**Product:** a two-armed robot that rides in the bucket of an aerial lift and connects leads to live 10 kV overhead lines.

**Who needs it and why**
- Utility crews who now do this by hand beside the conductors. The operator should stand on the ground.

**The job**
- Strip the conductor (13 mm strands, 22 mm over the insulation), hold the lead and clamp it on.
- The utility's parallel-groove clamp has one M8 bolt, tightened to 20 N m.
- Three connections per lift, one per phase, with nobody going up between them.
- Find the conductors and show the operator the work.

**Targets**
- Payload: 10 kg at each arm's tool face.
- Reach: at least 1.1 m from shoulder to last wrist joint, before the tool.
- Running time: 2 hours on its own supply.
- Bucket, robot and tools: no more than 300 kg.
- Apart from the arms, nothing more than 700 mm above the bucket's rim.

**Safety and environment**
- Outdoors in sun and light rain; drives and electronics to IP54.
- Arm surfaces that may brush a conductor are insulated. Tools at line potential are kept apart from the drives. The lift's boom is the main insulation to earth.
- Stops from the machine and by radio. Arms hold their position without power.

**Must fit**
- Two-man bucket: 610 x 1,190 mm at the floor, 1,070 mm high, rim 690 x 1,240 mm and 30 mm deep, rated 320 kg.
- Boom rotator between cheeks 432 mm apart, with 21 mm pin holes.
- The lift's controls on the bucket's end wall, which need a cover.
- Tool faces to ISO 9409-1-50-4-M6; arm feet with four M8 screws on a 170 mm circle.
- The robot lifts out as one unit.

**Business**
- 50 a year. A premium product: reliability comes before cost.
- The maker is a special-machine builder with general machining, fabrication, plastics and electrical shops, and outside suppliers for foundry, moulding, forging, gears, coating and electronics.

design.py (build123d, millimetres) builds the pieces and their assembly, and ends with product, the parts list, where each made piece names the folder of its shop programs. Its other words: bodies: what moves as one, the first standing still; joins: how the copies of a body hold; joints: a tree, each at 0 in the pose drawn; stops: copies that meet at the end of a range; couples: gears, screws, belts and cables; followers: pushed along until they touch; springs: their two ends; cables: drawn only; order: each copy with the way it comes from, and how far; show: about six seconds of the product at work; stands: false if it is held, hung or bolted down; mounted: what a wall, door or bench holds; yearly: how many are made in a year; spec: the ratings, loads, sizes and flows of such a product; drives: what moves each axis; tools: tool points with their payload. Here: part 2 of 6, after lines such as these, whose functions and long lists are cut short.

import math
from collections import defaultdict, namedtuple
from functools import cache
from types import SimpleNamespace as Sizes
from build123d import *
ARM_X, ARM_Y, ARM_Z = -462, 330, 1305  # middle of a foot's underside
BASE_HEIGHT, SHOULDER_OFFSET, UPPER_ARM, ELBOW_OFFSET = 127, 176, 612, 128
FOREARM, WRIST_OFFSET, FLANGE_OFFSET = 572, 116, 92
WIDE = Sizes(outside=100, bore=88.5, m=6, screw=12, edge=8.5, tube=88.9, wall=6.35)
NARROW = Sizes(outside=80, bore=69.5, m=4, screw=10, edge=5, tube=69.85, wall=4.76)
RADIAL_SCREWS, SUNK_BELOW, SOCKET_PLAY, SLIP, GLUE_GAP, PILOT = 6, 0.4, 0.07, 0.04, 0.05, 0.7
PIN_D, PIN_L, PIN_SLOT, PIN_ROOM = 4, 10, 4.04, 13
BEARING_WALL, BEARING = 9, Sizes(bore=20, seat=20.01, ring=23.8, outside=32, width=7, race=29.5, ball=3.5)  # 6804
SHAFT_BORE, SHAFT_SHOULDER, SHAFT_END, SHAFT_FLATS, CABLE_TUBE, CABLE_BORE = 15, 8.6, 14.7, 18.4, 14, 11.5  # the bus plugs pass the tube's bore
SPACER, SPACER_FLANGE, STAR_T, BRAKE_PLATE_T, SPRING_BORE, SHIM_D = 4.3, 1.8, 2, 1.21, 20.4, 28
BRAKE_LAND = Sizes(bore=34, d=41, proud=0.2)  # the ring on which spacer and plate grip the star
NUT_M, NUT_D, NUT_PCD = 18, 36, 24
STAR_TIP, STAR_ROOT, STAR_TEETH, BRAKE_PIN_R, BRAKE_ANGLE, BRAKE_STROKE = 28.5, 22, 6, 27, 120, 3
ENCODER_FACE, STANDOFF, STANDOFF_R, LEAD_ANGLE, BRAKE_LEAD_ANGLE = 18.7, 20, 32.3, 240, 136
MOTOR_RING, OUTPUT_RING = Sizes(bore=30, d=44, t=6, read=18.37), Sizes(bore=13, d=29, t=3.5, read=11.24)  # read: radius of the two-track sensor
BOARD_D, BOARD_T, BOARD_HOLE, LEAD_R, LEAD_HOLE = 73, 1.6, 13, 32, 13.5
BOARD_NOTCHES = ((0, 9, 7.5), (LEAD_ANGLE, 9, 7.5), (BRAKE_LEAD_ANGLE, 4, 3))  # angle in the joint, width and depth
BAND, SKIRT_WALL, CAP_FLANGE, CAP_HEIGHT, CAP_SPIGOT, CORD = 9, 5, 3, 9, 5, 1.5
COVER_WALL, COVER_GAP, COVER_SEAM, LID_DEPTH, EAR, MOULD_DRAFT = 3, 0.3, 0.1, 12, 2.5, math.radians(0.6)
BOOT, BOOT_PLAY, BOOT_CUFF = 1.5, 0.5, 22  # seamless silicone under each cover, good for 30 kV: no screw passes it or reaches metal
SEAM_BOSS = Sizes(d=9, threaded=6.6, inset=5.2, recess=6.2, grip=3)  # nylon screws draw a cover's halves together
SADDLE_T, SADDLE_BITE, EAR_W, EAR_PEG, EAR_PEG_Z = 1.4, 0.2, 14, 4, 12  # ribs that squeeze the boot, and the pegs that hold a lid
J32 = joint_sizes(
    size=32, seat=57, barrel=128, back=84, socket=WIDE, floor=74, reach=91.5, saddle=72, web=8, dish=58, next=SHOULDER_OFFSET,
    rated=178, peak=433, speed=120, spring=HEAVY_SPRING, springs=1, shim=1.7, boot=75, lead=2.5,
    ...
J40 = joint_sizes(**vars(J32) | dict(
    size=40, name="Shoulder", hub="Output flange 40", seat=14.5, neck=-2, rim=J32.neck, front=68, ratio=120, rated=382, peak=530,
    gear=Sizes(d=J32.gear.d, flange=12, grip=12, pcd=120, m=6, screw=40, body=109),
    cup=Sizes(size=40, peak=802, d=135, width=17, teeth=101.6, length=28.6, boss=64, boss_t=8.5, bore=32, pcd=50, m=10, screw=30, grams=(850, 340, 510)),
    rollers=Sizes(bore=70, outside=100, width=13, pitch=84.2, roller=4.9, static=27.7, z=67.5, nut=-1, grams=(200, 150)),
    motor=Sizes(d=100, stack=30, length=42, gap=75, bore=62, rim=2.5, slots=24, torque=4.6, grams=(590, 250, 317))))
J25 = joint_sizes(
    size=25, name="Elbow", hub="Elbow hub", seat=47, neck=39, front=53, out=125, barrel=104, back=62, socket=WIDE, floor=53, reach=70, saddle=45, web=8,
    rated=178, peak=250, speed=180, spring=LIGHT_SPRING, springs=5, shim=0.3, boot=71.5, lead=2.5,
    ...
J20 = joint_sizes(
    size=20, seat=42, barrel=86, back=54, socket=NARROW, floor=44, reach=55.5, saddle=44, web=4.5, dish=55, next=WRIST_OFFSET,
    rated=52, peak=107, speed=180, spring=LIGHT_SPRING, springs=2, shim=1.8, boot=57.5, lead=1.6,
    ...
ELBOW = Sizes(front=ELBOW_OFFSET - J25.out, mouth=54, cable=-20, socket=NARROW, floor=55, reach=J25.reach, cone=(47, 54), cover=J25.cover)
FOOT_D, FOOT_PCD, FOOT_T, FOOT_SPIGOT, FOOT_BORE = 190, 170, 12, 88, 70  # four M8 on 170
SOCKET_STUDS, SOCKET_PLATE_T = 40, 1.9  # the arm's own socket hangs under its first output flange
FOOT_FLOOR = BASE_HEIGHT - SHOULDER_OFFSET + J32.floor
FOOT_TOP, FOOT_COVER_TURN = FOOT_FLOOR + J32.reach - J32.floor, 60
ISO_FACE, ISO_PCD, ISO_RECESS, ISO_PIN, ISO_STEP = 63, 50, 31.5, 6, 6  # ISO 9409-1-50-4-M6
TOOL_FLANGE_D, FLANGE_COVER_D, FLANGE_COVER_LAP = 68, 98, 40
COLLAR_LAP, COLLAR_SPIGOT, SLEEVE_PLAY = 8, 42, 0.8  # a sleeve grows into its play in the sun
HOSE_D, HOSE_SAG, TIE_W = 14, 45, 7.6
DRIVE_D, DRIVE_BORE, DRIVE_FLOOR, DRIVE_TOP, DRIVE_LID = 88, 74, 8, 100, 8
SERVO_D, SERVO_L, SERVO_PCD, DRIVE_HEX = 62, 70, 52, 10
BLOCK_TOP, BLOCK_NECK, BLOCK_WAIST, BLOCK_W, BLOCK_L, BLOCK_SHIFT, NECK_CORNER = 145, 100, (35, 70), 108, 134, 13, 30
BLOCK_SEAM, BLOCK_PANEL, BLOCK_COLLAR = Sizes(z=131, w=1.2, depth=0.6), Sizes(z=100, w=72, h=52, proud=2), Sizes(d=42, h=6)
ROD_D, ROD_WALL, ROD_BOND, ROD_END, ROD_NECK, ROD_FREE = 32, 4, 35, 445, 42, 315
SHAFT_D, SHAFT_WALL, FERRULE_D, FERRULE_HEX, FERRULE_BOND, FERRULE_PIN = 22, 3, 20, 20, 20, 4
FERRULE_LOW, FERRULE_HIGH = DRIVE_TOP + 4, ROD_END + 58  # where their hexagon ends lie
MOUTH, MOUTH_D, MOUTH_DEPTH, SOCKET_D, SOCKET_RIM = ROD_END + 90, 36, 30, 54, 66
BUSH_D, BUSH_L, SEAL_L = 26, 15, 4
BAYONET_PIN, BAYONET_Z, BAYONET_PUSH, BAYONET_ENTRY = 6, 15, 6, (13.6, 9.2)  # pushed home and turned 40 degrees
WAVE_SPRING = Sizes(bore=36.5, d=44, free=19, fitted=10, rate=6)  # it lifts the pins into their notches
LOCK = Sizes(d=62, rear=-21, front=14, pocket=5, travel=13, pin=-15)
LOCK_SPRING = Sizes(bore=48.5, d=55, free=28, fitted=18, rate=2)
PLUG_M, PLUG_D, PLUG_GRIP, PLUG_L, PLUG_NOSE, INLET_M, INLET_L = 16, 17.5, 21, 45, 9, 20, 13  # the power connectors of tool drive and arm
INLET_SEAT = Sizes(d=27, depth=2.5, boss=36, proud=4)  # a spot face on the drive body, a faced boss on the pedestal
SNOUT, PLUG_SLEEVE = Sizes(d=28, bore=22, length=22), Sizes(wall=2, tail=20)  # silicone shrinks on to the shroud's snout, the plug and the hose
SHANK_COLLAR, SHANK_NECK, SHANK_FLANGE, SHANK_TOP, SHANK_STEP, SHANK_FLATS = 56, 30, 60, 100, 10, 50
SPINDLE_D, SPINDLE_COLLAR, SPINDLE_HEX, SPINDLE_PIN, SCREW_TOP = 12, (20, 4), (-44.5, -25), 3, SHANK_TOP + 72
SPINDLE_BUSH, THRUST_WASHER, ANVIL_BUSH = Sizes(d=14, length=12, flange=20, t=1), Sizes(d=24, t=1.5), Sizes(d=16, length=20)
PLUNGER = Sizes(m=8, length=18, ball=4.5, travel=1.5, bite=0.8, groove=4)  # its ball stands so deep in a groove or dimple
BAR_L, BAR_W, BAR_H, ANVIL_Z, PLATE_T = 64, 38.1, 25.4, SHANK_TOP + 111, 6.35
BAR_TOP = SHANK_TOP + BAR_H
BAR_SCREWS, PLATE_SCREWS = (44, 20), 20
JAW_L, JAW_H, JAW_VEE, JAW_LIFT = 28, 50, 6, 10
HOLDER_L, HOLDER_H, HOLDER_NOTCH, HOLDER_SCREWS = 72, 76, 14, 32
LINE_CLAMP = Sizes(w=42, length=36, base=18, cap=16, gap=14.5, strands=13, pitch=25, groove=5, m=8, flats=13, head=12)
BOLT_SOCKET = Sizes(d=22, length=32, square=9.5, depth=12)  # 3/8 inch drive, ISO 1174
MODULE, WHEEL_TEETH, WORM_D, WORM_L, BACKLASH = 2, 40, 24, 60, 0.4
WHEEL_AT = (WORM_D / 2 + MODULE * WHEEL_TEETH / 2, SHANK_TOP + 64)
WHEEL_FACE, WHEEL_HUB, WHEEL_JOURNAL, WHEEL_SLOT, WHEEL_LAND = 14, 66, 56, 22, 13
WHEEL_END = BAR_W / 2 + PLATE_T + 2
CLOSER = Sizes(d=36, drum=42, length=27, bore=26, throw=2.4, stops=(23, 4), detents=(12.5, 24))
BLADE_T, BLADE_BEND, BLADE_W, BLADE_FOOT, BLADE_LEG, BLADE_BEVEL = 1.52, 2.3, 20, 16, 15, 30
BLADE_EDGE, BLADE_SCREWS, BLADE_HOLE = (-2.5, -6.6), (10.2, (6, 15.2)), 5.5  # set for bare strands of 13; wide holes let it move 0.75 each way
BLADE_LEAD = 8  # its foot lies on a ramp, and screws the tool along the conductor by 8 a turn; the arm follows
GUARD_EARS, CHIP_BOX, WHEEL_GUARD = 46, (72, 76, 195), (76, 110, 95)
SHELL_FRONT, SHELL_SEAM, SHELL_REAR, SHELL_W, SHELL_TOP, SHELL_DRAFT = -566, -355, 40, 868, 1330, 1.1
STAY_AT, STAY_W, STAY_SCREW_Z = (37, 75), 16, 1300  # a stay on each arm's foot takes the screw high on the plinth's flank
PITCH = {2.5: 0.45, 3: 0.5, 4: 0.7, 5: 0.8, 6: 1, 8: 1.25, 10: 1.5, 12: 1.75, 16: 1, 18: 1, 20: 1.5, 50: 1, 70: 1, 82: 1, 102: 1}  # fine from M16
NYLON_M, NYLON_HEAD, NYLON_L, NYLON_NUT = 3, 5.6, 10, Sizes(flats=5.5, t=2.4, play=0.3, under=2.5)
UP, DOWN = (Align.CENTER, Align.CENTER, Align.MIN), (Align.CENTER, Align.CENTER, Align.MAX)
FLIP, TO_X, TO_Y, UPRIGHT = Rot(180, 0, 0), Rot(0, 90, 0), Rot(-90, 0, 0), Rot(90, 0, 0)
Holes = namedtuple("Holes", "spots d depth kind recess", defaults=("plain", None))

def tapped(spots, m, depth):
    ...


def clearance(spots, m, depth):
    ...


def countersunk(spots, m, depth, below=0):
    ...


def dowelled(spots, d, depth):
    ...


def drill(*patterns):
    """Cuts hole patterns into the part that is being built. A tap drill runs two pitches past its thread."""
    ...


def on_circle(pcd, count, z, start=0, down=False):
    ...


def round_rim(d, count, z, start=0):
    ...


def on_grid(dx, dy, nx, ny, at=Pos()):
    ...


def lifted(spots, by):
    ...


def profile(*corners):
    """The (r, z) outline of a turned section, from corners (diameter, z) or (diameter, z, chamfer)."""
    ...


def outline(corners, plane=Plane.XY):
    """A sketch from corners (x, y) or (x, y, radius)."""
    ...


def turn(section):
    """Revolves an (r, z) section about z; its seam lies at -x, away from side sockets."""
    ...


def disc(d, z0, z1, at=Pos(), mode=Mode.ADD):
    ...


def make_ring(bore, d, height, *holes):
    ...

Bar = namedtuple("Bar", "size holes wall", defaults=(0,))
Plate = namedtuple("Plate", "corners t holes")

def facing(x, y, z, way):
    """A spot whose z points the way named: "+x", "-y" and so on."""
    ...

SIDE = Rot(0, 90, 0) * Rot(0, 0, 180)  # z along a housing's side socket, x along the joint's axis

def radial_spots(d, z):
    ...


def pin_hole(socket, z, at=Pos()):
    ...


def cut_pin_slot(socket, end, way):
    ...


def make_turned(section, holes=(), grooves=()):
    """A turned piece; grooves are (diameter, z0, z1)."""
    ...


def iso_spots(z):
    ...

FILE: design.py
def cap_profile(j):
    """About the housing's rear face."""
    return profile((0, -CAP_HEIGHT), (j.skirt - 1, -CAP_HEIGHT, 1.5), (j.skirt - 1, -CAP_FLANGE), (j.band, -CAP_FLANGE), (j.band, 0), (j.skirt - 0.1, 0),
                   (j.skirt - 0.1, CAP_SPIGOT, 0.5), (j.skirt - 5, CAP_SPIGOT), (j.skirt - 5, 2 - CAP_HEIGHT), (0, 2 - CAP_HEIGHT))


def cap_groove(j):
    return j.skirt - 2.4, 1.5, 3.5  # squeezes the O-ring by a fifth


def cap_screw_holes(j):
    return clearance(on_circle(j.band - SKIRT_WALL, 3, -CAP_FLANGE, down=True), 2.5, CAP_FLANGE)


def make_joint_cap(j):
    return make_turned(cap_profile(j), [cap_screw_holes(j)], [cap_groove(j)])


BRAKE_SPACER = profile((NUT_M, BRAKE_LAND.proud), (BRAKE_LAND.bore - 1, BRAKE_LAND.proud), (BRAKE_LAND.bore, 0), (BRAKE_LAND.d, 0), (BRAKE_LAND.d, SPACER_FLANGE),
                       (BEARING.ring - 0.4, SPACER_FLANGE, 0.5), (BEARING.ring - 0.4, SPACER), (NUT_M, SPACER))


def keyed_bore():
    """It slides over the rotor shaft's two flats."""
    with BuildSketch() as bore:
        Circle(BEARING.bore / 2 + 0.1)
        Rectangle(BEARING.ring, SHAFT_FLATS + 0.2, mode=Mode.INTERSECT)
        fillet(bore.vertices().filter_by(lambda v: abs(v.Y) > 1), 2.5)
    return bore.sketch


def make_brake_spacer():
    with BuildPart() as spacer:
        turn(BRAKE_SPACER)
        extrude(keyed_bore(), SPACER, mode=Mode.SUBTRACT)
    return spacer.part


def make_brake_plate():
    with BuildPart() as plate:
        disc(BRAKE_LAND.d, 0, BRAKE_PLATE_T)
        extrude(keyed_bore(), BRAKE_PLATE_T, mode=Mode.SUBTRACT)
    return plate.part


# The nut is drawn up to the shaft's shoulder with thread lock, and carries the motor's encoder ring; z points away from the housing's wall
RING_SEAT = ENCODER_FACE - MOTOR_RING.t
BRAKE_NUT = profile((NUT_M, SHAFT_SHOULDER), (NUT_D, SHAFT_SHOULDER), (NUT_D, RING_SEAT, 0.3), (MOTOR_RING.bore - SLIP, RING_SEAT), (MOTOR_RING.bore - SLIP, SHAFT_END, 0.4), (NUT_M, SHAFT_END))
BRAKE_NUT_HOLES = [Holes(on_circle(NUT_PCD, 2, SHAFT_END), 3, SHAFT_END - SHAFT_SHOULDER)]  # for a pin spanner
STAR_BORE = BEARING.bore + 0.2


def make_brake_star():
    with BuildPart() as star:
        with BuildSketch() as shape:
            Circle(STAR_ROOT)
            with PolarLocations(STAR_TIP - 5, STAR_TEETH):
                RectangleRounded(10, 6, 1.5)
            fillet([v for v in shape.vertices() if abs(Vector(v).length - STAR_ROOT) < 0.01], 1)
            Circle(STAR_BORE / 2, mode=Mode.SUBTRACT)
        extrude(amount=STAR_T)
    return star.part


def make_drive_board():
    """The bare board, parts side up; cables pass through its middle and by three notches."""
    with BuildPart() as board:
        with BuildSketch():
            Circle(BOARD_D / 2)
            Circle(BOARD_HOLE / 2, mode=Mode.SUBTRACT)
            for angle, width, depth in BOARD_NOTCHES:
                with Locations(Rot(0, 0, -angle) * Pos(BOARD_D / 2, 0)):
                    SlotOverall(2 * depth, width, mode=Mode.SUBTRACT)
            with PolarLocations(STANDOFF_R, 3, 60):
                Circle(1.6, mode=Mode.SUBTRACT)
        extrude(amount=BOARD_T)
    return board.part


FOOT = profile((FOOT_BORE, -3), (FOOT_SPIGOT - SLIP, -3, 0.6), (FOOT_SPIGOT - SLIP, 0), (FOOT_D, 0, 0.5), (FOOT_D, FOOT_T, 1), (WIDE.outside + 6, FOOT_T),
               (WIDE.outside, FOOT_T + 3), (WIDE.outside, FOOT_TOP, 0.5), (WIDE.bore, FOOT_TOP, 0.5), (WIDE.bore, FOOT_FLOOR), (FOOT_BORE, FOOT_FLOOR))
SOCKET_PLATE = Plate([(x * (SOCKET_STUDS / 2 + 5), y * 16, 5) for x, y in ((-1, -1), (1, -1), (1, 1), (-1, 1))], SOCKET_PLATE_T, (
    clearance(on_circle(SOCKET_STUDS, 2, SOCKET_PLATE_T), 3, SOCKET_PLATE_T), Holes([Pos(0, 0, SOCKET_PLATE_T)], INLET_M + 0.3, SOCKET_PLATE_T)))
FOOT_COVER_Z = (SHELL_TOP - ARM_Z + 0.5, BASE_HEIGHT - J32.cover.front - 0.5)
FOOT_HOLES = (clearance(on_circle(FOOT_PCD, 4, FOOT_T, 45), 8, FOOT_T), countersunk(radial_spots(WIDE.outside, FOOT_FLOOR + WIDE.edge), WIDE.m, 7, SUNK_BELOW),
              pin_hole(WIDE, FOOT_FLOOR), tapped(on_grid(0, 2 * STAY_AT[1], 1, 2, Pos(STAY_AT[0], 0, FOOT_T)), 4, FOOT_T + 1))


def make_arm_foot():
    return make_turned(FOOT, FOOT_HOLES)


def tube_length(link):
    return link.length - sum(end.floor for end, _ in link.ends)


def link_tube_profile(link):
    s, length, seats = link.socket, tube_length(link), [end.reach - end.floor + 2 for end, _ in link.ends]
    bore, spigot = s.tube - 2 * s.wall, s.bore - SOCKET_PLAY
    return profile((bore, 0), (spigot, 0, 0.6), (spigot, seats[0]), (s.tube, seats[0]), (s.tube, length - seats[1]), (spigot, length - seats[1]), (spigot, length, 0.6), (bore, length))


def link_tube_holes(link):
    s, length = link.socket, tube_length(link)
    return [tapped([spot for z in (s.edge, length - s.edge) for spot in radial_spots(s.bore - SOCKET_PLAY, z)], s.m, s.wall + 2)]


def make_link_tube(link):
    with BuildPart() as tube:
        add(make_turned(link_tube_profile(link), link_tube_holes(link)))
        for end, way in ((0, 1), (tube_length(link), -1)):
            cut_pin_slot(link.socket, end, way)
    return tube.part


# ================================================================ Insulating covers of the arms
def boot_rear(j):
    return [(0, -j.back - CAP_HEIGHT), (j.skirt - 1, -j.back - CAP_HEIGHT), (j.barrel, -j.back - 2 * CAP_FLANGE)]


def boot_barrel(j):
    over_screws = j.boot - BOOT if j.cup else j.seat + j.grip + j.gear.m + BOOT_PLAY
    return profile(*boot_rear(j), *j.flare, (j.gear.d, over_screws), (j.gear.body, over_screws), (j.gear.body, j.boot), (0, j.boot))


def skirt(j, d, offset):
    """From the diameter d out over the boot of the joint j, whose middle lies offset away and which turns inside it."""
    return [(d, offset - j.lap.high), (j.lap.d, offset - j.lap.high), (j.lap.d, offset - j.lap.low), (0, offset - j.lap.low)]


def skirted_branch(j):
    d, waist = j.socket.outside, j.gear.body + 2 * BOOT_PLAY
    return profile((0, 0), (d, 0), *([(d, j.reach), (waist, j.reach)] if waist > d else []), *skirt(j, max(d, waist), j.next))


def cuffed_branch(end, *root):
    """It runs on past the socket's mouth into the link's collar."""
    d, edge = end.socket.outside, end.cover.reach + COVER_GAP + BOOT_CUFF
    return profile((0, 0), *(root or [(d, 0)]), (d, edge), (0, edge))


# The insides of each boot's barrel and branch. Boots lap at every turning gap, in silicone grease
BOOTS = {
    "Base boot": (boot_barrel(J32), skirted_branch(J32)),
    "Shoulder boot": (boot_barrel(J40), cuffed_branch(J40)),
    "Upper arm boot": (boot_barrel(J25), cuffed_branch(J25)),
    "Elbow boot": (profile(*boot_rear(J25), *skirt(J25, J25.barrel, ELBOW_OFFSET)),
                   cuffed_branch(ELBOW, (WIDE.outside, 0), (WIDE.outside, ELBOW.cone[0]), (NARROW.outside, ELBOW.cone[1]))),
    "Forearm boot": (boot_barrel(J20), cuffed_branch(J20)),
    "Wrist boot": (boot_barrel(J20), skirted_branch(J20)),
}


def boot_form(section, wall=0):
    """A barrel or branch as a solid, grown by the wall but for its open end."""
    with BuildPart() as form:
        with BuildSketch(Plane((0, 0, 0), (-1, 0, 0), (0, 1, 0))):
            add(outline(section))
            if wall:
                offset(amount=wall, kind=Kind.INTERSECTION)
            with Locations((0, section[-1][1])):
                Rectangle(200, 400, align=(Align.MIN, Align.MAX), mode=Mode.INTERSECT)
        revolve(axis=Axis.Z)
    return form.part


def make_boot(name, j):
    """It is stretched over its housing."""
    barrel, branch = BOOTS[name]
    with BuildPart() as boot:
        for wall, mode in ((BOOT, Mode.ADD), (0, Mode.SUBTRACT)):
            add(boot_form(barrel, wall), mode=mode)
            add(SIDE * boot_form(branch, wall), mode=mode)
    return boot.part


def make_base_skirt():
    """It stands on the foot cover and laps the base joint's boot"""
    lap, waist, end = J32.lap, J32.gear.body + 2 * BOOT_PLAY, BASE_HEIGHT - FOOT_COVER_Z[1]
    return make_turned(profile((lap.d, lap.low), (lap.d + 2 * BOOT, lap.low), (lap.d + 2 * BOOT, lap.high + 2), (waist + 6, lap.high + 2), (waist + 6, end), (waist, end), (waist, lap.high), (lap.d, lap.high)))


def wedge(low, high, r=100):
    """The room between two levels whose faces have draft for a mould that opens along y."""
    return extrude(outline([(0, low), (r, low + r * MOULD_DRAFT), (r, high - r * MOULD_DRAFT), (0, high)], Plane.YZ), r, both=True, mode=Mode.PRIVATE)


def peg(d, length, at, mode=Mode.ADD):
    """A boss or recess with draft, d across at its spot."""
    with Locations(at):
        Cone(d / 2, d / 2 + 1.5 * length * MOULD_DRAFT, length, align=UP, mode=mode)


def cover_rooms(j, reach=100):
    """What a cover half leaves free in barrel and branch, run out through its three openings."""
    c = j.cover
    with BuildPart() as barrel:
        disc(c.d - 2 * COVER_WALL, -j.back - reach, c.front + reach, Rot(0, 0, 180))
        if c.lip:
            add(wedge(-j.back - 2 * reach, c.front - COVER_WALL), mode=Mode.INTERSECT)
            disc(c.lip, 0, c.front + reach)
    with BuildPart() as branch:
        disc(c.branch - 2 * COVER_WALL, 0, c.reach + reach, SIDE * Rot(0, 0, -90))
    return barrel.part, branch.part


def seam_spots(j, y=COVER_SEAM):
    """Outside the boot: two along the barrel's back, and one in the corner behind the branch."""
    x, rear = j.cover.d / 2 - SEAM_BOSS.inset, 1.2 - j.cover.branch / 2
    return [facing(-x, y, j.cover.screw, "+y"), facing(-x, y, rear, "+y"), facing(x, y, rear, "+y")]


def seam_pilot(j):
    return j.cover.d / 8


def seam_threads(j):
    return tapped(seam_spots(j, -COVER_SEAM), NYLON_M, NYLON_L - SEAM_BOSS.grip + 1)


def saddle(d, low):
    """A rib across the z axis, from y = low outward, that bears on the boot over the diameter d."""
    with BuildPart() as rib:
        root = SADDLE_T / 2 + d * MOULD_DRAFT
        extrude(outline([(low, -SADDLE_T / 2), (low + d, -root), (low + d, root), (low, SADDLE_T / 2)], Plane.YZ), d, both=True)
        disc(d + 2 * (BOOT - SADDLE_BITE), -d, d, mode=Mode.SUBTRACT)
    return rib.part


def cover_saddles(j):
    """Two on the barrel, of which the rear one makes way for the lid's ear, and one on the branch."""
    rear = seam_spots(j)[1].position.Z
    with BuildPart() as ribs:
        for z in (j.cover.rib, rear - 0.5):
            d = j.gear.d if z > j.neck else j.barrel
            add(Pos(0, 0, z) * saddle(d, 0.4 * d))
        add(cover_rooms(j)[1], mode=Mode.SUBTRACT)
        ear = j.barrel / 2 + BOOT + EAR + 0.5
        extrude(outline([(-EAR_W, 0), (EAR_W, 0), (EAR_W / 2 + 0.5, ear), (-EAR_W / 2 - 0.5, ear)], Plane.XY.offset(rear)), 4, both=True, mode=Mode.SUBTRACT)
        add(Pos(j.saddle, 0, 0) * TO_X * saddle(j.socket.outside, math.sqrt((j.cover.d / 2 - COVER_WALL) ** 2 - (j.saddle - 2) ** 2)))
    return ribs.part


def make_cover_half(j, side=1, threaded=True):
    """One half of the T-shaped cover that is clamped round the boot of a housing or the elbow. It takes the knocks; the boot closes its seams."""
    c, seam, boss = j.cover, -j.back - 2, SEAM_BOSS
    with BuildPart() as half:
        turn([(0, seam - 1), (c.d / 2, seam - 1), (c.d / 2, c.front + 0.5, 3.5 if c.lip else 2), (0, c.front + 0.5)])
        disc(c.branch, 0, c.reach + c.blend, SIDE * Rot(0, 0, -90))
        fillet(half.edges(Select.NEW), c.blend)
        split(bisect_by=Plane.ZX.offset(COVER_SEAM))
        for ends in (wedge(seam, c.front), Rot(0, 90, 0) * wedge(-c.d, c.reach)):
            add(ends, mode=Mode.INTERSECT)
        with BuildPart(mode=Mode.SUBTRACT):
            add(cover_rooms(j))
            add(cover_saddles(j), mode=Mode.SUBTRACT)
            peg(EAR_PEG, c.d / 4, facing(0, j.barrel / 2 + BOOT + 0.3, EAR_PEG_Z - j.back, "+y"), Mode.SUBTRACT)
            for spot in seam_spots(j, 0):
                peg(boss.d if side > 0 else boss.threaded, c.d / 2, spot, Mode.SUBTRACT)
        if side > 0:
            for seat in seam_spots(j, boss.grip):
                peg(boss.recess, c.d / 2, seat, Mode.SUBTRACT)
            drill(clearance(seam_spots(j, boss.grip), NYLON_M, boss.grip))
        else:
            for spot in seam_spots(j, 0):
                disc(NYLON_M - PITCH[NYLON_M], 0, seam_pilot(j), spot, Mode.SUBTRACT)
            mirror(about=Plane.XZ, mode=Mode.REPLACE)
            if threaded:
                drill(seam_threads(j))
    return half.part


LID_SEAM = -2 - COVER_GAP


def lid_holes(j):
    return clearance(round_rim(j.barrel + 2 * (BOOT + EAR), 2, EAR_PEG_Z, 90), EAR_PEG, 3)


def make_cover_lid(j, drilled=True):
    """About the housing's rear face; a peg of each cover half enters one of its two ears."""
    r, spigot, root = j.cover.d / 2, j.cover.d / 2 - COVER_WALL - COVER_GAP, 0.5 - LID_DEPTH
    with BuildPart() as lid:
        with BuildSketch(Plane.XZ):
            with BuildLine():
                crown = RadiusArc((0, -LID_DEPTH - 4), (r - 8, -LID_DEPTH - 2), -(r - 8) ** 2 / 4)
                edge = TangentArc(crown @ 1, (r - 0.1, -LID_DEPTH + 6), tangent=crown % 1)
                Polyline(edge @ 1, (r, LID_SEAM), (spigot, LID_SEAM), (spigot - 0.15, 0.5), (spigot - 1.9, 0.5), (spigot - 2.2, -7), (r - 9, -LID_DEPTH + 1), (0, -LID_DEPTH - 1), crown @ 0)
            make_face()
        revolve(axis=Axis.Z)
        if spigot - j.barrel / 2 - BOOT < 8:  # the spigot makes way for an ear this near it
            with BuildSketch(Plane.XY.offset(-6.8)):
                with Locations([(0, side * (r - 6)) for side in (1, -1)]):
                    Rectangle(19, 6)
            extrude(amount=11, taper=-math.degrees(MOULD_DRAFT), mode=Mode.SUBTRACT)
        with BuildSketch(Plane.XY.offset(root - 1)):
            with Locations([(0, side * ((j.barrel + EAR) / 2 + BOOT)) for side in (1, -1)]):
                Rectangle(EAR_W, EAR + 0.3)
        extrude(amount=20 - root, taper=math.degrees(MOULD_DRAFT))
        if drilled:
            drill(lid_holes(j))
    return lid.part


def hose_eye(link, z):
    return Pos(0, -link.sleeve / 2 - HOSE_D / 2 - 4, z)


def collar_eye(link):
    return hose_eye(link, link.ends[link.eye][1] - 6)


def make_collar(link, k):
    """Leads from a cover's branch to the link's sleeve. Its hub is bonded to the tube, and sheathes it from the socket to well inside the sleeve."""
    (end, length), small, tube = link.ends[k], link.sleeve + 5, link.socket.tube + 0.3
    big, seat, hub = end.cover.branch, length - COLLAR_LAP, tube + 5.3
    with BuildPart() as collar:
        turn(profile((big - 11, -2), (big - 6.6, -2), (big - 6.6, 0), (big, 0), (big, 6), (small, seat), (small, length, 1), (link.sleeve + 0.4, length),
                     (link.sleeve + 0.4, seat), (hub, seat), (hub, seat + COLLAR_SPIGOT, 1), (tube, seat + COLLAR_SPIGOT, 0.5), (tube, 0, 0.5), (big - 11, 0)))
        with BuildPart(mode=Mode.SUBTRACT):
            turn(profile((hub, 0), (big - 11, 0), (big - 11, 3), (big - 6, 5.5), (small - 6, seat - 3), (hub, seat - 3)))
            if k == link.eye:
                disc(HOSE_D + 7, -33, 5, collar_eye(link), Mode.SUBTRACT)
        if k == link.eye:
            disc(HOSE_D + 7, -5, 5, collar_eye(link))
            disc(HOSE_D + 1.5, -30, 6, collar_eye(link), Mode.SUBTRACT)
    return collar.part


def make_hose_tie(link):
    with BuildPart() as tie:
        with BuildSketch():
            eye = hose_eye(link, 0)
            with Locations((0, -link.sleeve / 2 - 2)):
                Rectangle(10, 6)
            for wall, mode in ((1.5, Mode.ADD), (0, Mode.SUBTRACT)):
                Circle(link.sleeve / 2 + wall, mode=mode)
                with Locations(eye):
                    Circle(HOSE_D / 2 + 0.75 + wall, mode=mode)
        extrude(amount=TIE_W / 2, both=True)
    return tie.part


def sleeve_span(link):
    near, far = (end.cover.reach + COVER_GAP + collar - COLLAR_LAP + SLEEVE_PLAY for end, collar in link.ends)
    return near, link.length - far


def make_sleeve(link):
    near, far = sleeve_span(link)
    return make_ring(link.sleeve - 2 * COVER_WALL, link.sleeve, far - near)


FOOT_COVER_SCREW, FOOT_COVER_BOSS = (facing(x, side * (J32.cover.d + WIDE.outside) / 4, sum(FOOT_COVER_Z) / 2, "+x") for x, side in ((SEAM_BOSS.grip, 1), (COVER_GAP, -1)))
FOOT_COVER_NUT = FOOT_COVER_BOSS * Pos(0, 0, NYLON_NUT.under)

def make_foot_cover():
    """Two like halves are screwed together, and clamp the foot."""
    low, high = FOOT_COVER_Z
    with BuildPart() as half:
        turn(profile((WIDE.outside, low), (J32.cover.d, low), (J32.cover.d, high, 2), (WIDE.outside + 4, high), (WIDE.outside + 4, high - 2.5), (WIDE.outside, high - 2.5)))
        with BuildPart(mode=Mode.SUBTRACT):
            turn(profile((WIDE.outside + 12, low), (J32.cover.d - 6, low), (J32.cover.d - 6, high - 3), (WIDE.outside + 12, high - 3)))
            for spot in (FOOT_COVER_SCREW, FOOT_COVER_BOSS):
                disc(SEAM_BOSS.d + 1, -SEAM_BOSS.grip, J32.cover.d / 2, spot, Mode.SUBTRACT)
        split(bisect_by=Plane.YZ.offset(COVER_GAP))
        disc(SEAM_BOSS.recess, 0, J32.cover.d / 2, FOOT_COVER_SCREW, Mode.SUBTRACT)
        with BuildSketch(Plane(FOOT_COVER_NUT)):
            RegularPolygon((NYLON_NUT.flats + NYLON_NUT.play) / 2, 6, major_radius=False)
        extrude(amount=J32.cover.d / 2, mode=Mode.SUBTRACT)
        drill(clearance([FOOT_COVER_SCREW, FOOT_COVER_NUT], NYLON_M, SEAM_BOSS.grip))
    return half.part


def shroud_nuts():
    return [Plane((Pos(0, 0, FLANGE_OFFSET) * spot).position, (0, 0, 1), -spot.z_axis.direction).location for spot in lifted(SHROUD_SCREWS, -SHROUD_GRIP - NYLON_NUT.under)]


def make_flange_cover():
    """It laps the last boot at one end, and runs up between drive body and shroud at the other, where two lugs take the shroud's screws in nylon nuts, with a whole wall behind them.
    Its collar fills the shroud's neck; silicone sealant closes the lap, the screw holes and the shroud's gap round the rod."""
    lap, step, top, sleeve = J20.lap, FLANGE_OFFSET - ISO_STEP, FLANGE_OFFSET - 0.2, (DRIVE_D + 0.4, BLOCK_NECK - 2 * COVER_WALL - 0.6)
    with BuildPart() as cover:
        turn(profile((lap.d, lap.low), (lap.d + 2 * BOOT, lap.low), (lap.d + 2 * BOOT, lap.high + 2), (FLANGE_COVER_D, lap.high + 4), (FLANGE_COVER_D, top, 1),
                     (sleeve[1], top), (sleeve[1], top + FLANGE_COVER_LAP, 0.5), (sleeve[0], top + FLANGE_COVER_LAP, 0.5), (sleeve[0], top),
                     (ISO_FACE + 0.4, top), (ISO_FACE + 0.4, step), (FLANGE_COVER_D - 6, step), (FLANGE_COVER_D - 6, lap.high), (lap.d, lap.high)))
        with BuildSketch(Plane.XY.offset(top)):
            RectangleRounded(BLOCK_NECK - 2 * COVER_WALL, BLOCK_NECK - 2 * COVER_WALL, NECK_CORNER - COVER_WALL)
            Rectangle(2 * BLOCK_NECK, 12, rotation=45, mode=Mode.INTERSECT)
            RectangleRounded(BLOCK_NECK - 2 * COVER_WALL - 0.4, BLOCK_NECK - 2 * COVER_WALL - 0.4, NECK_CORNER - COVER_WALL - 0.2)
            Circle(sum(sleeve) / 4, mode=Mode.SUBTRACT)
        extrude(amount=BLOCK_WAIST[0])
        with Locations([nut * Pos(-0.6 * NYLON_NUT.flats, 0) for nut in shroud_nuts()]):
            Box(BLOCK_WAIST[0], NYLON_NUT.flats + NYLON_NUT.play, NYLON_NUT.t + NYLON_NUT.play, align=(Align.MIN, Align.CENTER, Align.MIN), mode=Mode.SUBTRACT)
        drill(clearance([nut * FLIP * Pos(0, 0, NYLON_NUT.under) for nut in shroud_nuts()], NYLON_M, NYLON_L - SHROUD_GRIP + 0.8),
              Holes(round_rim(sleeve[1], 1, FLANGE_OFFSET + HOSE_INLET_Z, 180), INLET_SEAT.d + 1, 6))
    return cover.part


# ================================================================ Tool drive and insulating rod
DRIVE_RING = (DRIVE_D + DRIVE_BORE) / 2
SHROUD_SCREW_Z, SHROUD_GRIP, HOSE_INLET_Z = 18, 4, 19
DRIVE_INLET = facing(INLET_SEAT.depth - DRIVE_D / 2, 0, HOSE_INLET_Z, "-x")
DRIVE_BODY = profile((20, -4), (ISO_RECESS - SLIP, -4, 0.5), (ISO_RECESS - SLIP, 0), (DRIVE_D, 0, 0.5), (DRIVE_D, DRIVE_TOP, 0.5),
                     (DRIVE_BORE, DRIVE_TOP, 0.5), (DRIVE_BORE, HOSE_INLET_Z + 14), (SERVO_D + 3, HOSE_INLET_Z + 14, 0.5), (SERVO_D + 3, DRIVE_FLOOR), (20, DRIVE_FLOOR))
DRIVE_BODY_HOLES = (clearance(iso_spots(DRIVE_FLOOR), 6, DRIVE_FLOOR), Holes(on_circle(ISO_PCD, 1, 0, down=True), ISO_PIN + 0.2, DRIVE_FLOOR + 1),
                    tapped(on_circle(DRIVE_RING, 4, DRIVE_TOP), 4, 10), tapped([DRIVE_INLET], INLET_M, 11))
DRIVE_SPOT_FACE = Holes(lifted([DRIVE_INLET], INLET_SEAT.depth), INLET_SEAT.d, INLET_SEAT.depth)
TUBE_SEAT, SOCKET_TOP = DRIVE_TOP + 2, ROD_END - ROD_FREE
ROD_SOCKET = profile((ROD_D - 2 * ROD_WALL, DRIVE_TOP), (SERVO_D + 0.1, DRIVE_TOP), (SERVO_D + 0.1, DRIVE_TOP - 3, 0.5), (DRIVE_BORE - SLIP, DRIVE_TOP - 3, 0.5),
                     (DRIVE_BORE - SLIP, DRIVE_TOP), (DRIVE_D, DRIVE_TOP), (DRIVE_D, DRIVE_TOP + DRIVE_LID, 0.5), (ROD_NECK, DRIVE_TOP + DRIVE_LID), (ROD_NECK, SOCKET_TOP, 1),
                     (ROD_D + 0.1, SOCKET_TOP, 0.5), (ROD_D + 0.1, TUBE_SEAT), (ROD_D - 2 * ROD_WALL, TUBE_SEAT))
ROD_SOCKET_HOLES = (clearance(on_circle(DRIVE_RING, 4, DRIVE_TOP + DRIVE_LID), 4, DRIVE_LID), clearance(on_circle(SERVO_PCD, 4, DRIVE_TOP + DRIVE_LID, 45), 4, DRIVE_LID))
SHROUD_SCREWS = lifted(round_rim(math.sqrt(2) * (BLOCK_NECK - 2 * NECK_CORNER), 2, SHROUD_SCREW_Z, 45), NECK_CORNER - COVER_WALL + SHROUD_GRIP)  # in two corners of its neck
SNOUT_ROOT = (BLOCK_NECK - DRIVE_D) / 2 + INLET_SEAT.depth


def make_drive_body():
    return make_turned(DRIVE_BODY, (DRIVE_SPOT_FACE, *DRIVE_BODY_HOLES))


def make_drive_shroud():
    with BuildPart() as shroud:
        for inset, mode in ((0, Mode.ADD), (COVER_WALL, Mode.SUBTRACT)):
            rows = ((0, BLOCK_NECK, BLOCK_NECK, 0, NECK_CORNER), (BLOCK_WAIST[0], BLOCK_NECK, BLOCK_NECK, 0, NECK_CORNER),
                    (BLOCK_WAIST[1], BLOCK_L, BLOCK_W, BLOCK_SHIFT, 14), (BLOCK_TOP - inset, BLOCK_L, BLOCK_W, BLOCK_SHIFT, 14))
            for z, length, width, shift, corner in rows:
                with BuildSketch(Plane.XY.offset(z)):
                    with Locations((shift, 0)):
                        RectangleRounded(length - 2 * inset, width - 2 * inset, corner - inset)
            loft(ruled=True, mode=mode)
            if not inset:
                fillet(shroud.edges().group_by(Axis.Z)[-1], 5)
                with BuildSketch(Plane((BLOCK_SHIFT, 0, BLOCK_SEAM.z))):
                    RectangleRounded(BLOCK_L + 2, BLOCK_W + 2, 14)
                    RectangleRounded(BLOCK_L - 2 * BLOCK_SEAM.depth, BLOCK_W - 2 * BLOCK_SEAM.depth, 14 - BLOCK_SEAM.depth, mode=Mode.SUBTRACT)
                extrude(amount=BLOCK_SEAM.w, mode=Mode.SUBTRACT)
                with BuildSketch(Plane((BLOCK_SHIFT + BLOCK_L / 2 - 1, 0, BLOCK_PANEL.z), (0, 1, 0), (1, 0, 0))):
                    RectangleRounded(BLOCK_PANEL.w, BLOCK_PANEL.h, 5)
                extrude(amount=BLOCK_PANEL.proud + 1)
                disc(BLOCK_COLLAR.d, BLOCK_TOP - 1, BLOCK_TOP + BLOCK_COLLAR.h)
                disc(SNOUT.d, 0, SNOUT_ROOT + SNOUT.length, DRIVE_INLET)
                for spot in SHROUD_SCREWS:
                    disc(SEAM_BOSS.d, -SHROUD_GRIP, 0, spot)
        disc(ROD_D + 0.8, DRIVE_TOP, BLOCK_TOP + BLOCK_COLLAR.h, mode=Mode.SUBTRACT)
        drill(clearance(SHROUD_SCREWS, NYLON_M, SHROUD_GRIP + 1), Holes(lifted([DRIVE_INLET], SNOUT_ROOT + SNOUT.length), SNOUT.bore, SNOUT_ROOT + SNOUT.length))
    return shroud.part


ROD_TUBE_L = ROD_END + ROD_BOND - TUBE_SEAT
FERRULE_JOURNAL, FERRULE_SHOULDER, FERRULE_COLLAR, FERRULE_BORE = 19, 21, 22, 12  # the collar keeps the shaft under the bush
SHAFT_L, SHAFT_INSIDE = FERRULE_HIGH - FERRULE_LOW - 2 * FERRULE_SHOULDER, SHAFT_D - 2 * SHAFT_WALL
FERRULE_L, FERRULE_SPIGOT, PIN_EDGE = FERRULE_SHOULDER + FERRULE_BOND, SHAFT_INSIDE - 0.1, FERRULE_BOND / 2
FERRULE = profile((DRIVE_HEX, 0, 0.5), (FERRULE_D - SLIP, 0, 0.5), (FERRULE_D - SLIP, FERRULE_JOURNAL), (FERRULE_COLLAR, FERRULE_JOURNAL), (FERRULE_COLLAR, FERRULE_SHOULDER),
                  (FERRULE_SPIGOT, FERRULE_SHOULDER), (FERRULE_SPIGOT, FERRULE_L, 1), (FERRULE_BORE, FERRULE_L), (FERRULE_BORE, FERRULE_HEX), (DRIVE_HEX, FERRULE_HEX))
FERRULE_HOLES = [dowelled(round_rim(FERRULE_SPIGOT, 1, FERRULE_SHOULDER + PIN_EDGE), FERRULE_PIN, FERRULE_SPIGOT + 1)]
SHAFT_HOLES = [Holes([facing(SHAFT_D / 2, 0, z, "+x") for z in (PIN_EDGE, SHAFT_L - PIN_EDGE)], FERRULE_PIN, SHAFT_D + 1, "reamed")]


def make_insulating_rod():
    """Bonded at both ends, and shut by the shaft seal in the coupling, so that its inside stays dry."""
    return make_ring(ROD_D - 2 * ROD_WALL, ROD_D, ROD_TUBE_L)


def make_insulating_shaft():
    """A wound tube, whose fibres lie the way that torque pulls them. Its foam is bored out for the ferrules, whose epoxy seals it"""
    return make_turned(profile((0, FERRULE_BOND + 0.5), (SHAFT_INSIDE, FERRULE_BOND + 0.5), (SHAFT_INSIDE, 0), (SHAFT_D, 0), (SHAFT_D, SHAFT_L),
                               (SHAFT_INSIDE, SHAFT_L), (SHAFT_INSIDE, SHAFT_L - FERRULE_BOND - 0.5), (0, SHAFT_L - FERRULE_BOND - 0.5)), SHAFT_HOLES)


def make_ferrule():
    with BuildPart() as ferrule:
        add(make_turned(FERRULE, FERRULE_HOLES))
        with BuildSketch():
            RegularPolygon(DRIVE_HEX / 2, 6, major_radius=False)
        extrude(amount=FERRULE_HEX, mode=Mode.SUBTRACT)
    return ferrule.part


BUSH_Z, BUSH_SEAT, COLLAR_ROOM, MOUTH_WALL, MOUTH_STEP = ROD_END + ROD_BOND + 5, BUSH_D - 0.03, FERRULE_COLLAR + 1, 6, MOUTH + LOCK.rear - LOCK_SPRING.fitted
COUPLING = profile((ROD_D + 0.1, ROD_END, 0.5), (ROD_NECK, ROD_END, 1), (ROD_NECK, ROD_END + 16), (SOCKET_RIM, ROD_END + 20), (SOCKET_RIM, ROD_END + 30, 1), (SOCKET_D, ROD_END + 30),
                   (SOCKET_D, MOUTH_STEP, 0.5), (MOUTH_D + 2 * MOUTH_WALL, MOUTH_STEP), (MOUTH_D + 2 * MOUTH_WALL, MOUTH, 0.5), (MOUTH_D, MOUTH, 1), (MOUTH_D, MOUTH - MOUTH_DEPTH),
                   (BUSH_SEAT, MOUTH - MOUTH_DEPTH, 0.5), (BUSH_SEAT, BUSH_Z), (COLLAR_ROOM, BUSH_Z), (COLLAR_ROOM, ROD_END + ROD_BOND), (ROD_D + 0.1, ROD_END + ROD_BOND))
COUPLING_GROOVES = [(SOCKET_D - 6, ROD_END + 36, ROD_END + 42)]
COUPLING_HOLES = [dowelled(round_rim(MOUTH_D + 2 * MOUTH_WALL, 2, MOUTH + LOCK.pin, 90), PIN_D, MOUTH_WALL + 1)]


def bayonet_slot():
    """The J of one side, as (y, z) corners: in from the mouth, across, and back into a notch that takes torque both ways."""
    (y, width), z, r = BAYONET_ENTRY, MOUTH - BAYONET_Z, BAYONET_PIN / 2 + 0.1
    low, high, seat = z - BAYONET_PUSH - r, z - BAYONET_PUSH + r, z + BAYONET_PIN / 2
    return [(-r, low, 2.5), (y + width / 2, low, 2.5), (y + width / 2, MOUTH + 6, 2.5), (y - width / 2, MOUTH + 6, 2.5), (y - width / 2, high, 1), (r, high, 1), (r, seat, 2.5), (-r, seat, 2.5)]


def make_coupling():
    with BuildPart() as coupling:
        add(make_turned(COUPLING, COUPLING_HOLES, COUPLING_GROOVES))
        for way in (1, -1):
            extrude(outline(bayonet_slot(), Plane((way * 10, 0, 0), (0, way, 0), (way, 0, 0))), 20, dir=(way, 0, 0), mode=Mode.SUBTRACT)
    return coupling.part


LOCK_BORE, LOCK_WALL, LOCK_SLOT = MOUTH_D + 2 * MOUTH_WALL + 0.4, (LOCK.d - MOUTH_D) / 2 - MOUTH_WALL + 1, PIN_D + 0.1
LOCK_SLEEVE = profile((LOCK_BORE, LOCK.rear, 0.3), (LOCK.d, LOCK.rear, 1.5), (LOCK.d, LOCK.front, 0.5), (LOCK_BORE, LOCK.front))
LOCK_WINDOWS = [Holes(round_rim(LOCK.d, 2, -BAYONET_Z), BAYONET_PIN + 0.5, LOCK_WALL)]  # they show the tool's pins when these are home


def lock_pocket():
    with BuildSketch() as pocket:
        Rectangle(SHANK_FLATS + 0.3, SHANK_FLATS + 0.3)
        Circle(SHANK_COLLAR / 2 + 0.4, mode=Mode.INTERSECT)
        fillet(pocket.vertices(), 6)
    return pocket.sketch


def make_lock_sleeve():
    with BuildPart() as sleeve:
        add(make_turned(LOCK_SLEEVE, LOCK_WINDOWS))
        extrude(Pos(0, 0, LOCK.front) * lock_pocket(), LOCK.pocket, dir=(0, 0, -1), mode=Mode.SUBTRACT)
        with BuildSketch(Plane.XZ):
            SlotCenterPoint((0, LOCK.pin + LOCK.travel / 2), (0, LOCK.pin), LOCK_SLOT)
        extrude(amount=LOCK.d, both=True, mode=Mode.SUBTRACT)
    return sleeve.part


# ================================================================ Tools
SHANK_END, COLLAR_Z = BAYONET_PUSH + 0.5 - MOUTH_DEPTH, (WAVE_SPRING.fitted, WAVE_SPRING.fitted + SHANK_STEP)
THRUST_Z = SHANK_TOP - THRUST_WASHER.t - 0.2  # the top of the spindle's collar, which turns between the washer and a bush's flange
FLANGE_SEAT, SHANK_BORE, SHANK_SEAT = THRUST_Z - SPINDLE_COLLAR[1] - 0.05 - SPINDLE_BUSH.t, SPINDLE_D + 1, SPINDLE_BUSH.d - 0.03
SHANK_SEATS = (SHANK_END + SPINDLE_BUSH.length, FLANGE_SEAT - SPINDLE_BUSH.length)
SHANK = profile((SHANK_SEAT, SHANK_END, 0.5), (MOUTH_D - 0.1, SHANK_END, 1.5), (MOUTH_D - 0.1, COLLAR_Z[0]), (SHANK_COLLAR, COLLAR_Z[0], 0.5), (SHANK_COLLAR, SHANK_TOP - SHANK_STEP),
                (SHANK_FLANGE, SHANK_TOP - SHANK_STEP), (SHANK_FLANGE, SHANK_TOP, 0.5), (THRUST_WASHER.d + 0.5, SHANK_TOP), (THRUST_WASHER.d + 0.5, FLANGE_SEAT), (SHANK_SEAT, FLANGE_SEAT, 0.5),
                (SHANK_SEAT, SHANK_SEATS[1]), (SHANK_BORE, SHANK_SEATS[1]), (SHANK_BORE, SHANK_SEATS[0]), (SHANK_SEAT, SHANK_SEATS[0]))
SHANK_GROOVES = [(SHANK_NECK, COLLAR_Z[1], SHANK_TOP - SHANK_STEP),  # for the rack's fork, and for its plungers
                 (SHANK_FLATS - 2, (sum(COLLAR_Z) - PLUNGER.groove) / 2, (sum(COLLAR_Z) + PLUNGER.groove) / 2)]
SHANK_HOLES = (tapped(on_grid(*BAR_SCREWS, 2, 2, Pos(0, 0, SHANK_TOP)), 5, SHANK_STEP + 1), dowelled(round_rim(MOUTH_D, 2, -BAYONET_Z), BAYONET_PIN, 8))


def make_tool_shank():
    """The collar's flats sit in a pocket of the rack, which holds the tool while the arm turns the bayonet."""
    with BuildPart() as shank:
        add(make_turned(SHANK, SHANK_HOLES, SHANK_GROOVES))
        with BuildSketch(Plane.XY.offset(COLLAR_Z[0])):
            Circle(SHANK_COLLAR)
            Rectangle(SHANK_FLATS, SHANK_FLATS, mode=Mode.SUBTRACT)
        extrude(amount=SHANK_STEP, mode=Mode.SUBTRACT)
    return shank.part


JOURNAL, WORM_Z = SPINDLE_D - SLIP, WHEEL_AT[1] - WORM_L / 2
WORM_PIN_Z = (BAR_TOP + WORM_Z) / 2


def spindle_profile(top, d):
    collar, thick = SPINDLE_COLLAR
    return profile((0, SPINDLE_HEX[0]), (JOURNAL, SPINDLE_HEX[0], 1), (JOURNAL, THRUST_Z - thick), (collar, THRUST_Z - thick), (collar, THRUST_Z), (d, THRUST_Z), (d, top, 1.2), (0, top))


JAW_SCREW, WORM_SPINDLE = spindle_profile(SCREW_TOP, JOURNAL), spindle_profile(ANVIL_Z + 20, JOURNAL)
JAW_SCREW_RELIEF = [(SPINDLE_D - 2.6, BAR_TOP + 0.5, BAR_TOP + 4.65)]
WORM_SPINDLE_HOLES = [Holes(round_rim(SPINDLE_D, 1, WORM_PIN_Z), SPINDLE_PIN, SPINDLE_D + 1, "reamed")]


def make_spindle(section, holes=(), grooves=()):
    with BuildPart() as spindle:
        add(make_turned(section, holes, grooves))
        with BuildSketch(Plane.XY.offset(SPINDLE_HEX[0])):
            Circle(SPINDLE_D)
            RegularPolygon(DRIVE_HEX / 2 - 0.05, 6, major_radius=False, mode=Mode.SUBTRACT)
        extrude(amount=SPINDLE_HEX[1] - SPINDLE_HEX[0], mode=Mode.SUBTRACT)
    return spindle.part


CLAMP_Z = BAR_TOP + HOLDER_H - HOLDER_NOTCH  # the floor of the line clamp's nest
BOLT_SOCKET_Z = CLAMP_Z - 1 - BOLT_SOCKET.length
SOCKET_SPINDLE = spindle_profile(BOLT_SOCKET_Z + BOLT_SOCKET.depth - 0.5, JOURNAL)
SOCKET_PIN = facing(BOLT_SOCKET.square / 2, 0, BOLT_SOCKET_Z + BOLT_SOCKET.depth / 2, "+x")
SOCKET_SPINDLE_HOLES = [dowelled([SOCKET_PIN], SPINDLE_PIN, SPINDLE_D)]


def make_socket_spindle():
    with BuildPart() as spindle:
        add(make_spindle(SOCKET_SPINDLE))
        with BuildSketch(Plane.XY.offset(BOLT_SOCKET_Z)):
            Circle(SPINDLE_D)
            Rectangle(BOLT_SOCKET.square, BOLT_SOCKET.square, mode=Mode.SUBTRACT)
        extrude(amount=BOLT_SOCKET.depth, mode=Mode.SUBTRACT)
        drill(*SOCKET_SPINDLE_HOLES)
    return spindle.part


TOOL_BLOCK = Bar((BAR_L, BAR_W, BAR_H), (
    Holes([Pos(0, 0, BAR_H / 2)], ANVIL_BUSH.d - 0.03, BAR_H + 1, "reamed"), countersunk(on_grid(*BAR_SCREWS, 2, 2, Pos(0, 0, BAR_H / 2)), 5, BAR_H + 1),
    tapped([facing(x * PLATE_SCREWS / 2, y * BAR_W / 2, 0, way) for x in (1, -1) for y, way in ((1, "+y"), (-1, "-y"))], 5, 9)))
PLATE_SPOTS = [Pos(x * PLATE_SCREWS / 2, z + BAR_H / 2, PLATE_T) for z in (SHANK_TOP, ANVIL_Z) for x in (1, -1)]
HOLDER_SPOTS = on_grid(HOLDER_SCREWS, 0, 2, 1, Pos(0, 12, BAR_W))
HOLDER_PLATE_SPOTS = [Pos(0, BAR_TOP, PLATE_T - BAR_W) * s for s in HOLDER_SPOTS]


def above_shank(*corners):
    return [(x, SHANK_TOP + z, *radius) for x, z, *radius in corners]


ANVIL, WHEEL_RISE = ANVIL_Z - SHANK_TOP, WHEEL_AT[1] - SHANK_TOP
THROAT = [(-14, ANVIL - 29, 12), (-14, ANVIL, 12), (BAR_L / 2, ANVIL, 3)]  # the conductor lies here
# Horn and prong lead the line into one of the clamp's grooves, and the ledge the lead into the other.
# Nothing overhangs either, so the tool draws straight back off the tightened clamp
SILL, PRONG = CLAMP_Z + LINE_CLAMP.base - LINE_CLAMP.groove - 1.5 - SHANK_TOP, 5.5
CONNECTOR_PLATE = Plate(above_shank((-46, 0, 10), (76, 0, 20), (90, 46, 20), (84, 132, 20), (90, 176, 3), (78, 180, 3), (62, 126, 20), (28, SILL + 7, 10), (LINE_CLAMP.w / 2, SILL, 3),
                                    (PRONG, SILL, 3), (PRONG, 160, 10), (0, 186, 1), (-PRONG, 160, 10), (-PRONG, SILL, 3), (-LINE_CLAMP.w / 2, SILL, 3), (-28, SILL + 7, 10),
                                    (-72, SILL + 12, 10), (-118, 62, 6), (-118, 38, 6)), PLATE_T,
                        [clearance(PLATE_SPOTS[:2] + HOLDER_PLATE_SPOTS, 5, PLATE_T), Holes([Pos(-70, 58, PLATE_T), Pos(60, 70, PLATE_T)], 40, PLATE_T)])
GRIPPER_PLATE = Plate(above_shank((-46, 0, 4), (BAR_L / 2, 0, 4), (BAR_L / 2, ANVIL - 29, 4), *THROAT, (BAR_L / 2, ANVIL + BAR_H, 6), (-46, ANVIL + BAR_H, 14)), PLATE_T,
                      [clearance(PLATE_SPOTS, 5, PLATE_T)])
SLOT_SIDES = (WHEEL_AT[0] + WHEEL_SLOT / 2, WHEEL_AT[0] - WHEEL_SLOT / 2)
STRIPPER_PLATE = Plate(above_shank((-BAR_L / 2, 0, 4), (108, 0, 20), (108, 110, 12), (SLOT_SIDES[0], 110, 4), (SLOT_SIDES[0], WHEEL_RISE), (SLOT_SIDES[1], WHEEL_RISE),
                                   (SLOT_SIDES[1], ANVIL + BAR_H, 4), (-BAR_L / 2, ANVIL + BAR_H, 10)), PLATE_T,
                       [clearance(PLATE_SPOTS, 5, PLATE_T), Holes([Pos(*WHEEL_AT, PLATE_T)], WHEEL_JOURNAL + 0.25, PLATE_T),
                        tapped(on_grid(2 * GUARD_EARS, 0, 2, 1, Pos(*WHEEL_AT, PLATE_T)), 4, PLATE_T + 1)])
JAW = Plate([(-JAW_L / 2, 0, 1), (JAW_L / 2, 0, 1), (JAW_L / 2, JAW_H, 1), (JAW_L / 2 - 3, JAW_H, 1), (0, JAW_H - JAW_VEE, 6), (3 - JAW_L / 2, JAW_H, 1), (-JAW_L / 2, JAW_H, 1)], BAR_W - 0.3,
            [tapped([facing(0, 0, BAR_W / 2 - 0.15, "-y")], SPINDLE_D, JAW_H + 1)])
NEST, NEST_FLOOR = LINE_CLAMP.w / 2 + 0.15, HOLDER_H - HOLDER_NOTCH
CLAMP_HOLDER = Plate([(-HOLDER_L / 2, 0, 3), (HOLDER_L / 2, 0, 3), (HOLDER_L / 2, HOLDER_H, 1), (NEST, HOLDER_H, 2), (NEST, NEST_FLOOR, 6),
                      (-NEST, NEST_FLOOR, 6), (-NEST, HOLDER_H, 2), (-HOLDER_L / 2, HOLDER_H, 1)], BAR_W, (
    tapped(HOLDER_SPOTS, 5, BAR_W + 1), Holes([facing(0, 0, BAR_W / 2, "-y")], BOLT_SOCKET.d + 1, NEST_FLOOR),
    tapped([facing(side * HOLDER_L / 2, HOLDER_H - HOLDER_NOTCH / 2, BAR_W / 2, way) for side, way in ((1, "+x"), (-1, "-x"))], PLUNGER.m, HOLDER_L / 2 - NEST + 2)))
WORM_LEAD, WORM_ROOT, WORM_TIP = math.pi * MODULE, WORM_D - 2.5 * MODULE, WORM_D + 2 * MODULE
WORM_BLANK = profile((SPINDLE_D, BAR_TOP + 0.2, 0.3), (WORM_ROOT - 0.4, BAR_TOP + 0.2), (WORM_ROOT - 0.4, WORM_Z), (WORM_TIP, WORM_Z), (WORM_TIP, WORM_Z + WORM_L), (SPINDLE_D, WORM_Z + WORM_L, 0.3))
WORM_HOLES = [dowelled(round_rim(WORM_ROOT, 1, WORM_PIN_Z), SPINDLE_PIN, WORM_ROOT + 1)]
FLANK = math.tan(math.radians(20))
WORM_GROOVE = WORM_LEAD / 2 - 2.5 * MODULE * FLANK  # its width at the root


def make_worm():
    start, wide = WHEEL_AT[1] - 6 * WORM_LEAD, WORM_GROOVE / 2 + (WORM_TIP / 2 + 0.3 - WORM_ROOT / 2) * FLANK
    tooth_gap = outline([(WORM_ROOT / 2, -WORM_GROOVE / 2), (WORM_TIP / 2 + 0.3, -wide), (WORM_TIP / 2 + 0.3, wide), (WORM_ROOT / 2, WORM_GROOVE / 2)], Plane.XZ)
    one_turn = sweep(tooth_gap, Helix(WORM_LEAD, WORM_LEAD, WORM_D / 2), is_frenet=True)
    with BuildPart() as worm:
        add(make_turned(WORM_BLANK, WORM_HOLES))
        for k in range(12):
            add(Pos(0, 0, start + k * WORM_LEAD) * one_turn, mode=Mode.SUBTRACT)
    return worm.part


WHEEL_HELIX, WHEEL_TIP, WHEEL_SEAT = math.degrees(math.atan(MODULE / WORM_D)), MODULE * (WHEEL_TEETH + 2), BAR_W / 2 - 0.15
WHEEL_BLANK = profile((WHEEL_SLOT, -WHEEL_END), (WHEEL_JOURNAL, -WHEEL_END, 0.5), (WHEEL_JOURNAL, -WHEEL_SEAT), (WHEEL_HUB, -WHEEL_SEAT), (WHEEL_HUB, -WHEEL_FACE / 2), (WHEEL_TIP, -WHEEL_FACE / 2),
                      (WHEEL_TIP, WHEEL_FACE / 2), (WHEEL_HUB, WHEEL_FACE / 2), (WHEEL_HUB, WHEEL_SEAT), (WHEEL_JOURNAL, WHEEL_SEAT), (WHEEL_JOURNAL, WHEEL_END, 0.5),
                      (CLOSER.d + 0.15, WHEEL_END, 0.5), (CLOSER.d + 0.15, WHEEL_LAND - WHEEL_END), (WHEEL_SLOT, WHEEL_LAND - WHEEL_END))
BLADE_SPOTS = [facing(BLADE_SCREWS[0], BLADE_T, z, "+y") for z in BLADE_SCREWS[1]]
BLADE_SEAT = Rot(0, 180, 0) * Pos(*BLADE_EDGE, WHEEL_END - BLADE_W * math.sin(math.radians(BLADE_LEAD))) * Rot(0, BLADE_LEAD, 0)  # on the chip box's side of the wheel
BLADE_PLACE = BLADE_SEAT * Plane((0, 0, 0), (0, -1, 0), (-1, 0, 0)).location
BLADE_RAMP = [(x, y, 3.5) for x, y in ((-BLADE_W - 4, -BLADE_FOOT - 0.8), (4, -BLADE_FOOT - 0.8), (4, 1), (-BLADE_W - 4, 1))]
WHEEL_HOLES = [tapped([BLADE_PLACE * s for s in lifted(BLADE_SPOTS, -BLADE_T)], 4, 7),
               dowelled(on_grid(2 * CLOSER.stops[0], 0, 2, 1, Pos(0, CLOSER.stops[1], WHEEL_END)), PIN_D, PIN_L / 2 + 1)]


def wheel_teeth():
    pitch_r = MODULE * WHEEL_TEETH / 2
    base, root, tip = pitch_r * math.cos(math.atan(FLANK)), pitch_r - 1.25 * MODULE, WHEEL_TIP / 2

    def flank(r, middle, side):
        roll = math.acos(min(base / r, 1))
        angle = middle + side * ((math.pi * MODULE / 2 - BACKLASH) / (2 * pitch_r) + FLANK - math.atan(FLANK) - math.tan(roll) + roll)
        return r * math.cos(angle), r * math.sin(angle)

    step, start = 2 * math.pi / WHEEL_TEETH, -WHEEL_FACE / 2 * math.tan(math.radians(WHEEL_HELIX)) / pitch_r
    radii = (root, (root + pitch_r) / 2, pitch_r, tip)
    with BuildSketch(Plane.XY.offset(-WHEEL_FACE / 2)) as teeth:
        with BuildLine():
            for a in (start + k * step for k in range(WHEEL_TEETH)):
                Spline(*[flank(r, a, -1) for r in radii])
                Line(flank(tip, a, -1), flank(tip, a, 1))
                Spline(*[flank(r, a, 1) for r in radii])
                Line(flank(root, a, 1), flank(root, a + step, -1))
        make_face()
    return Solid.extrude_linear_with_rotation(teeth.sketch.face(), (0, 0, 0), (0, 0, WHEEL_FACE), -2 * math.degrees(start))
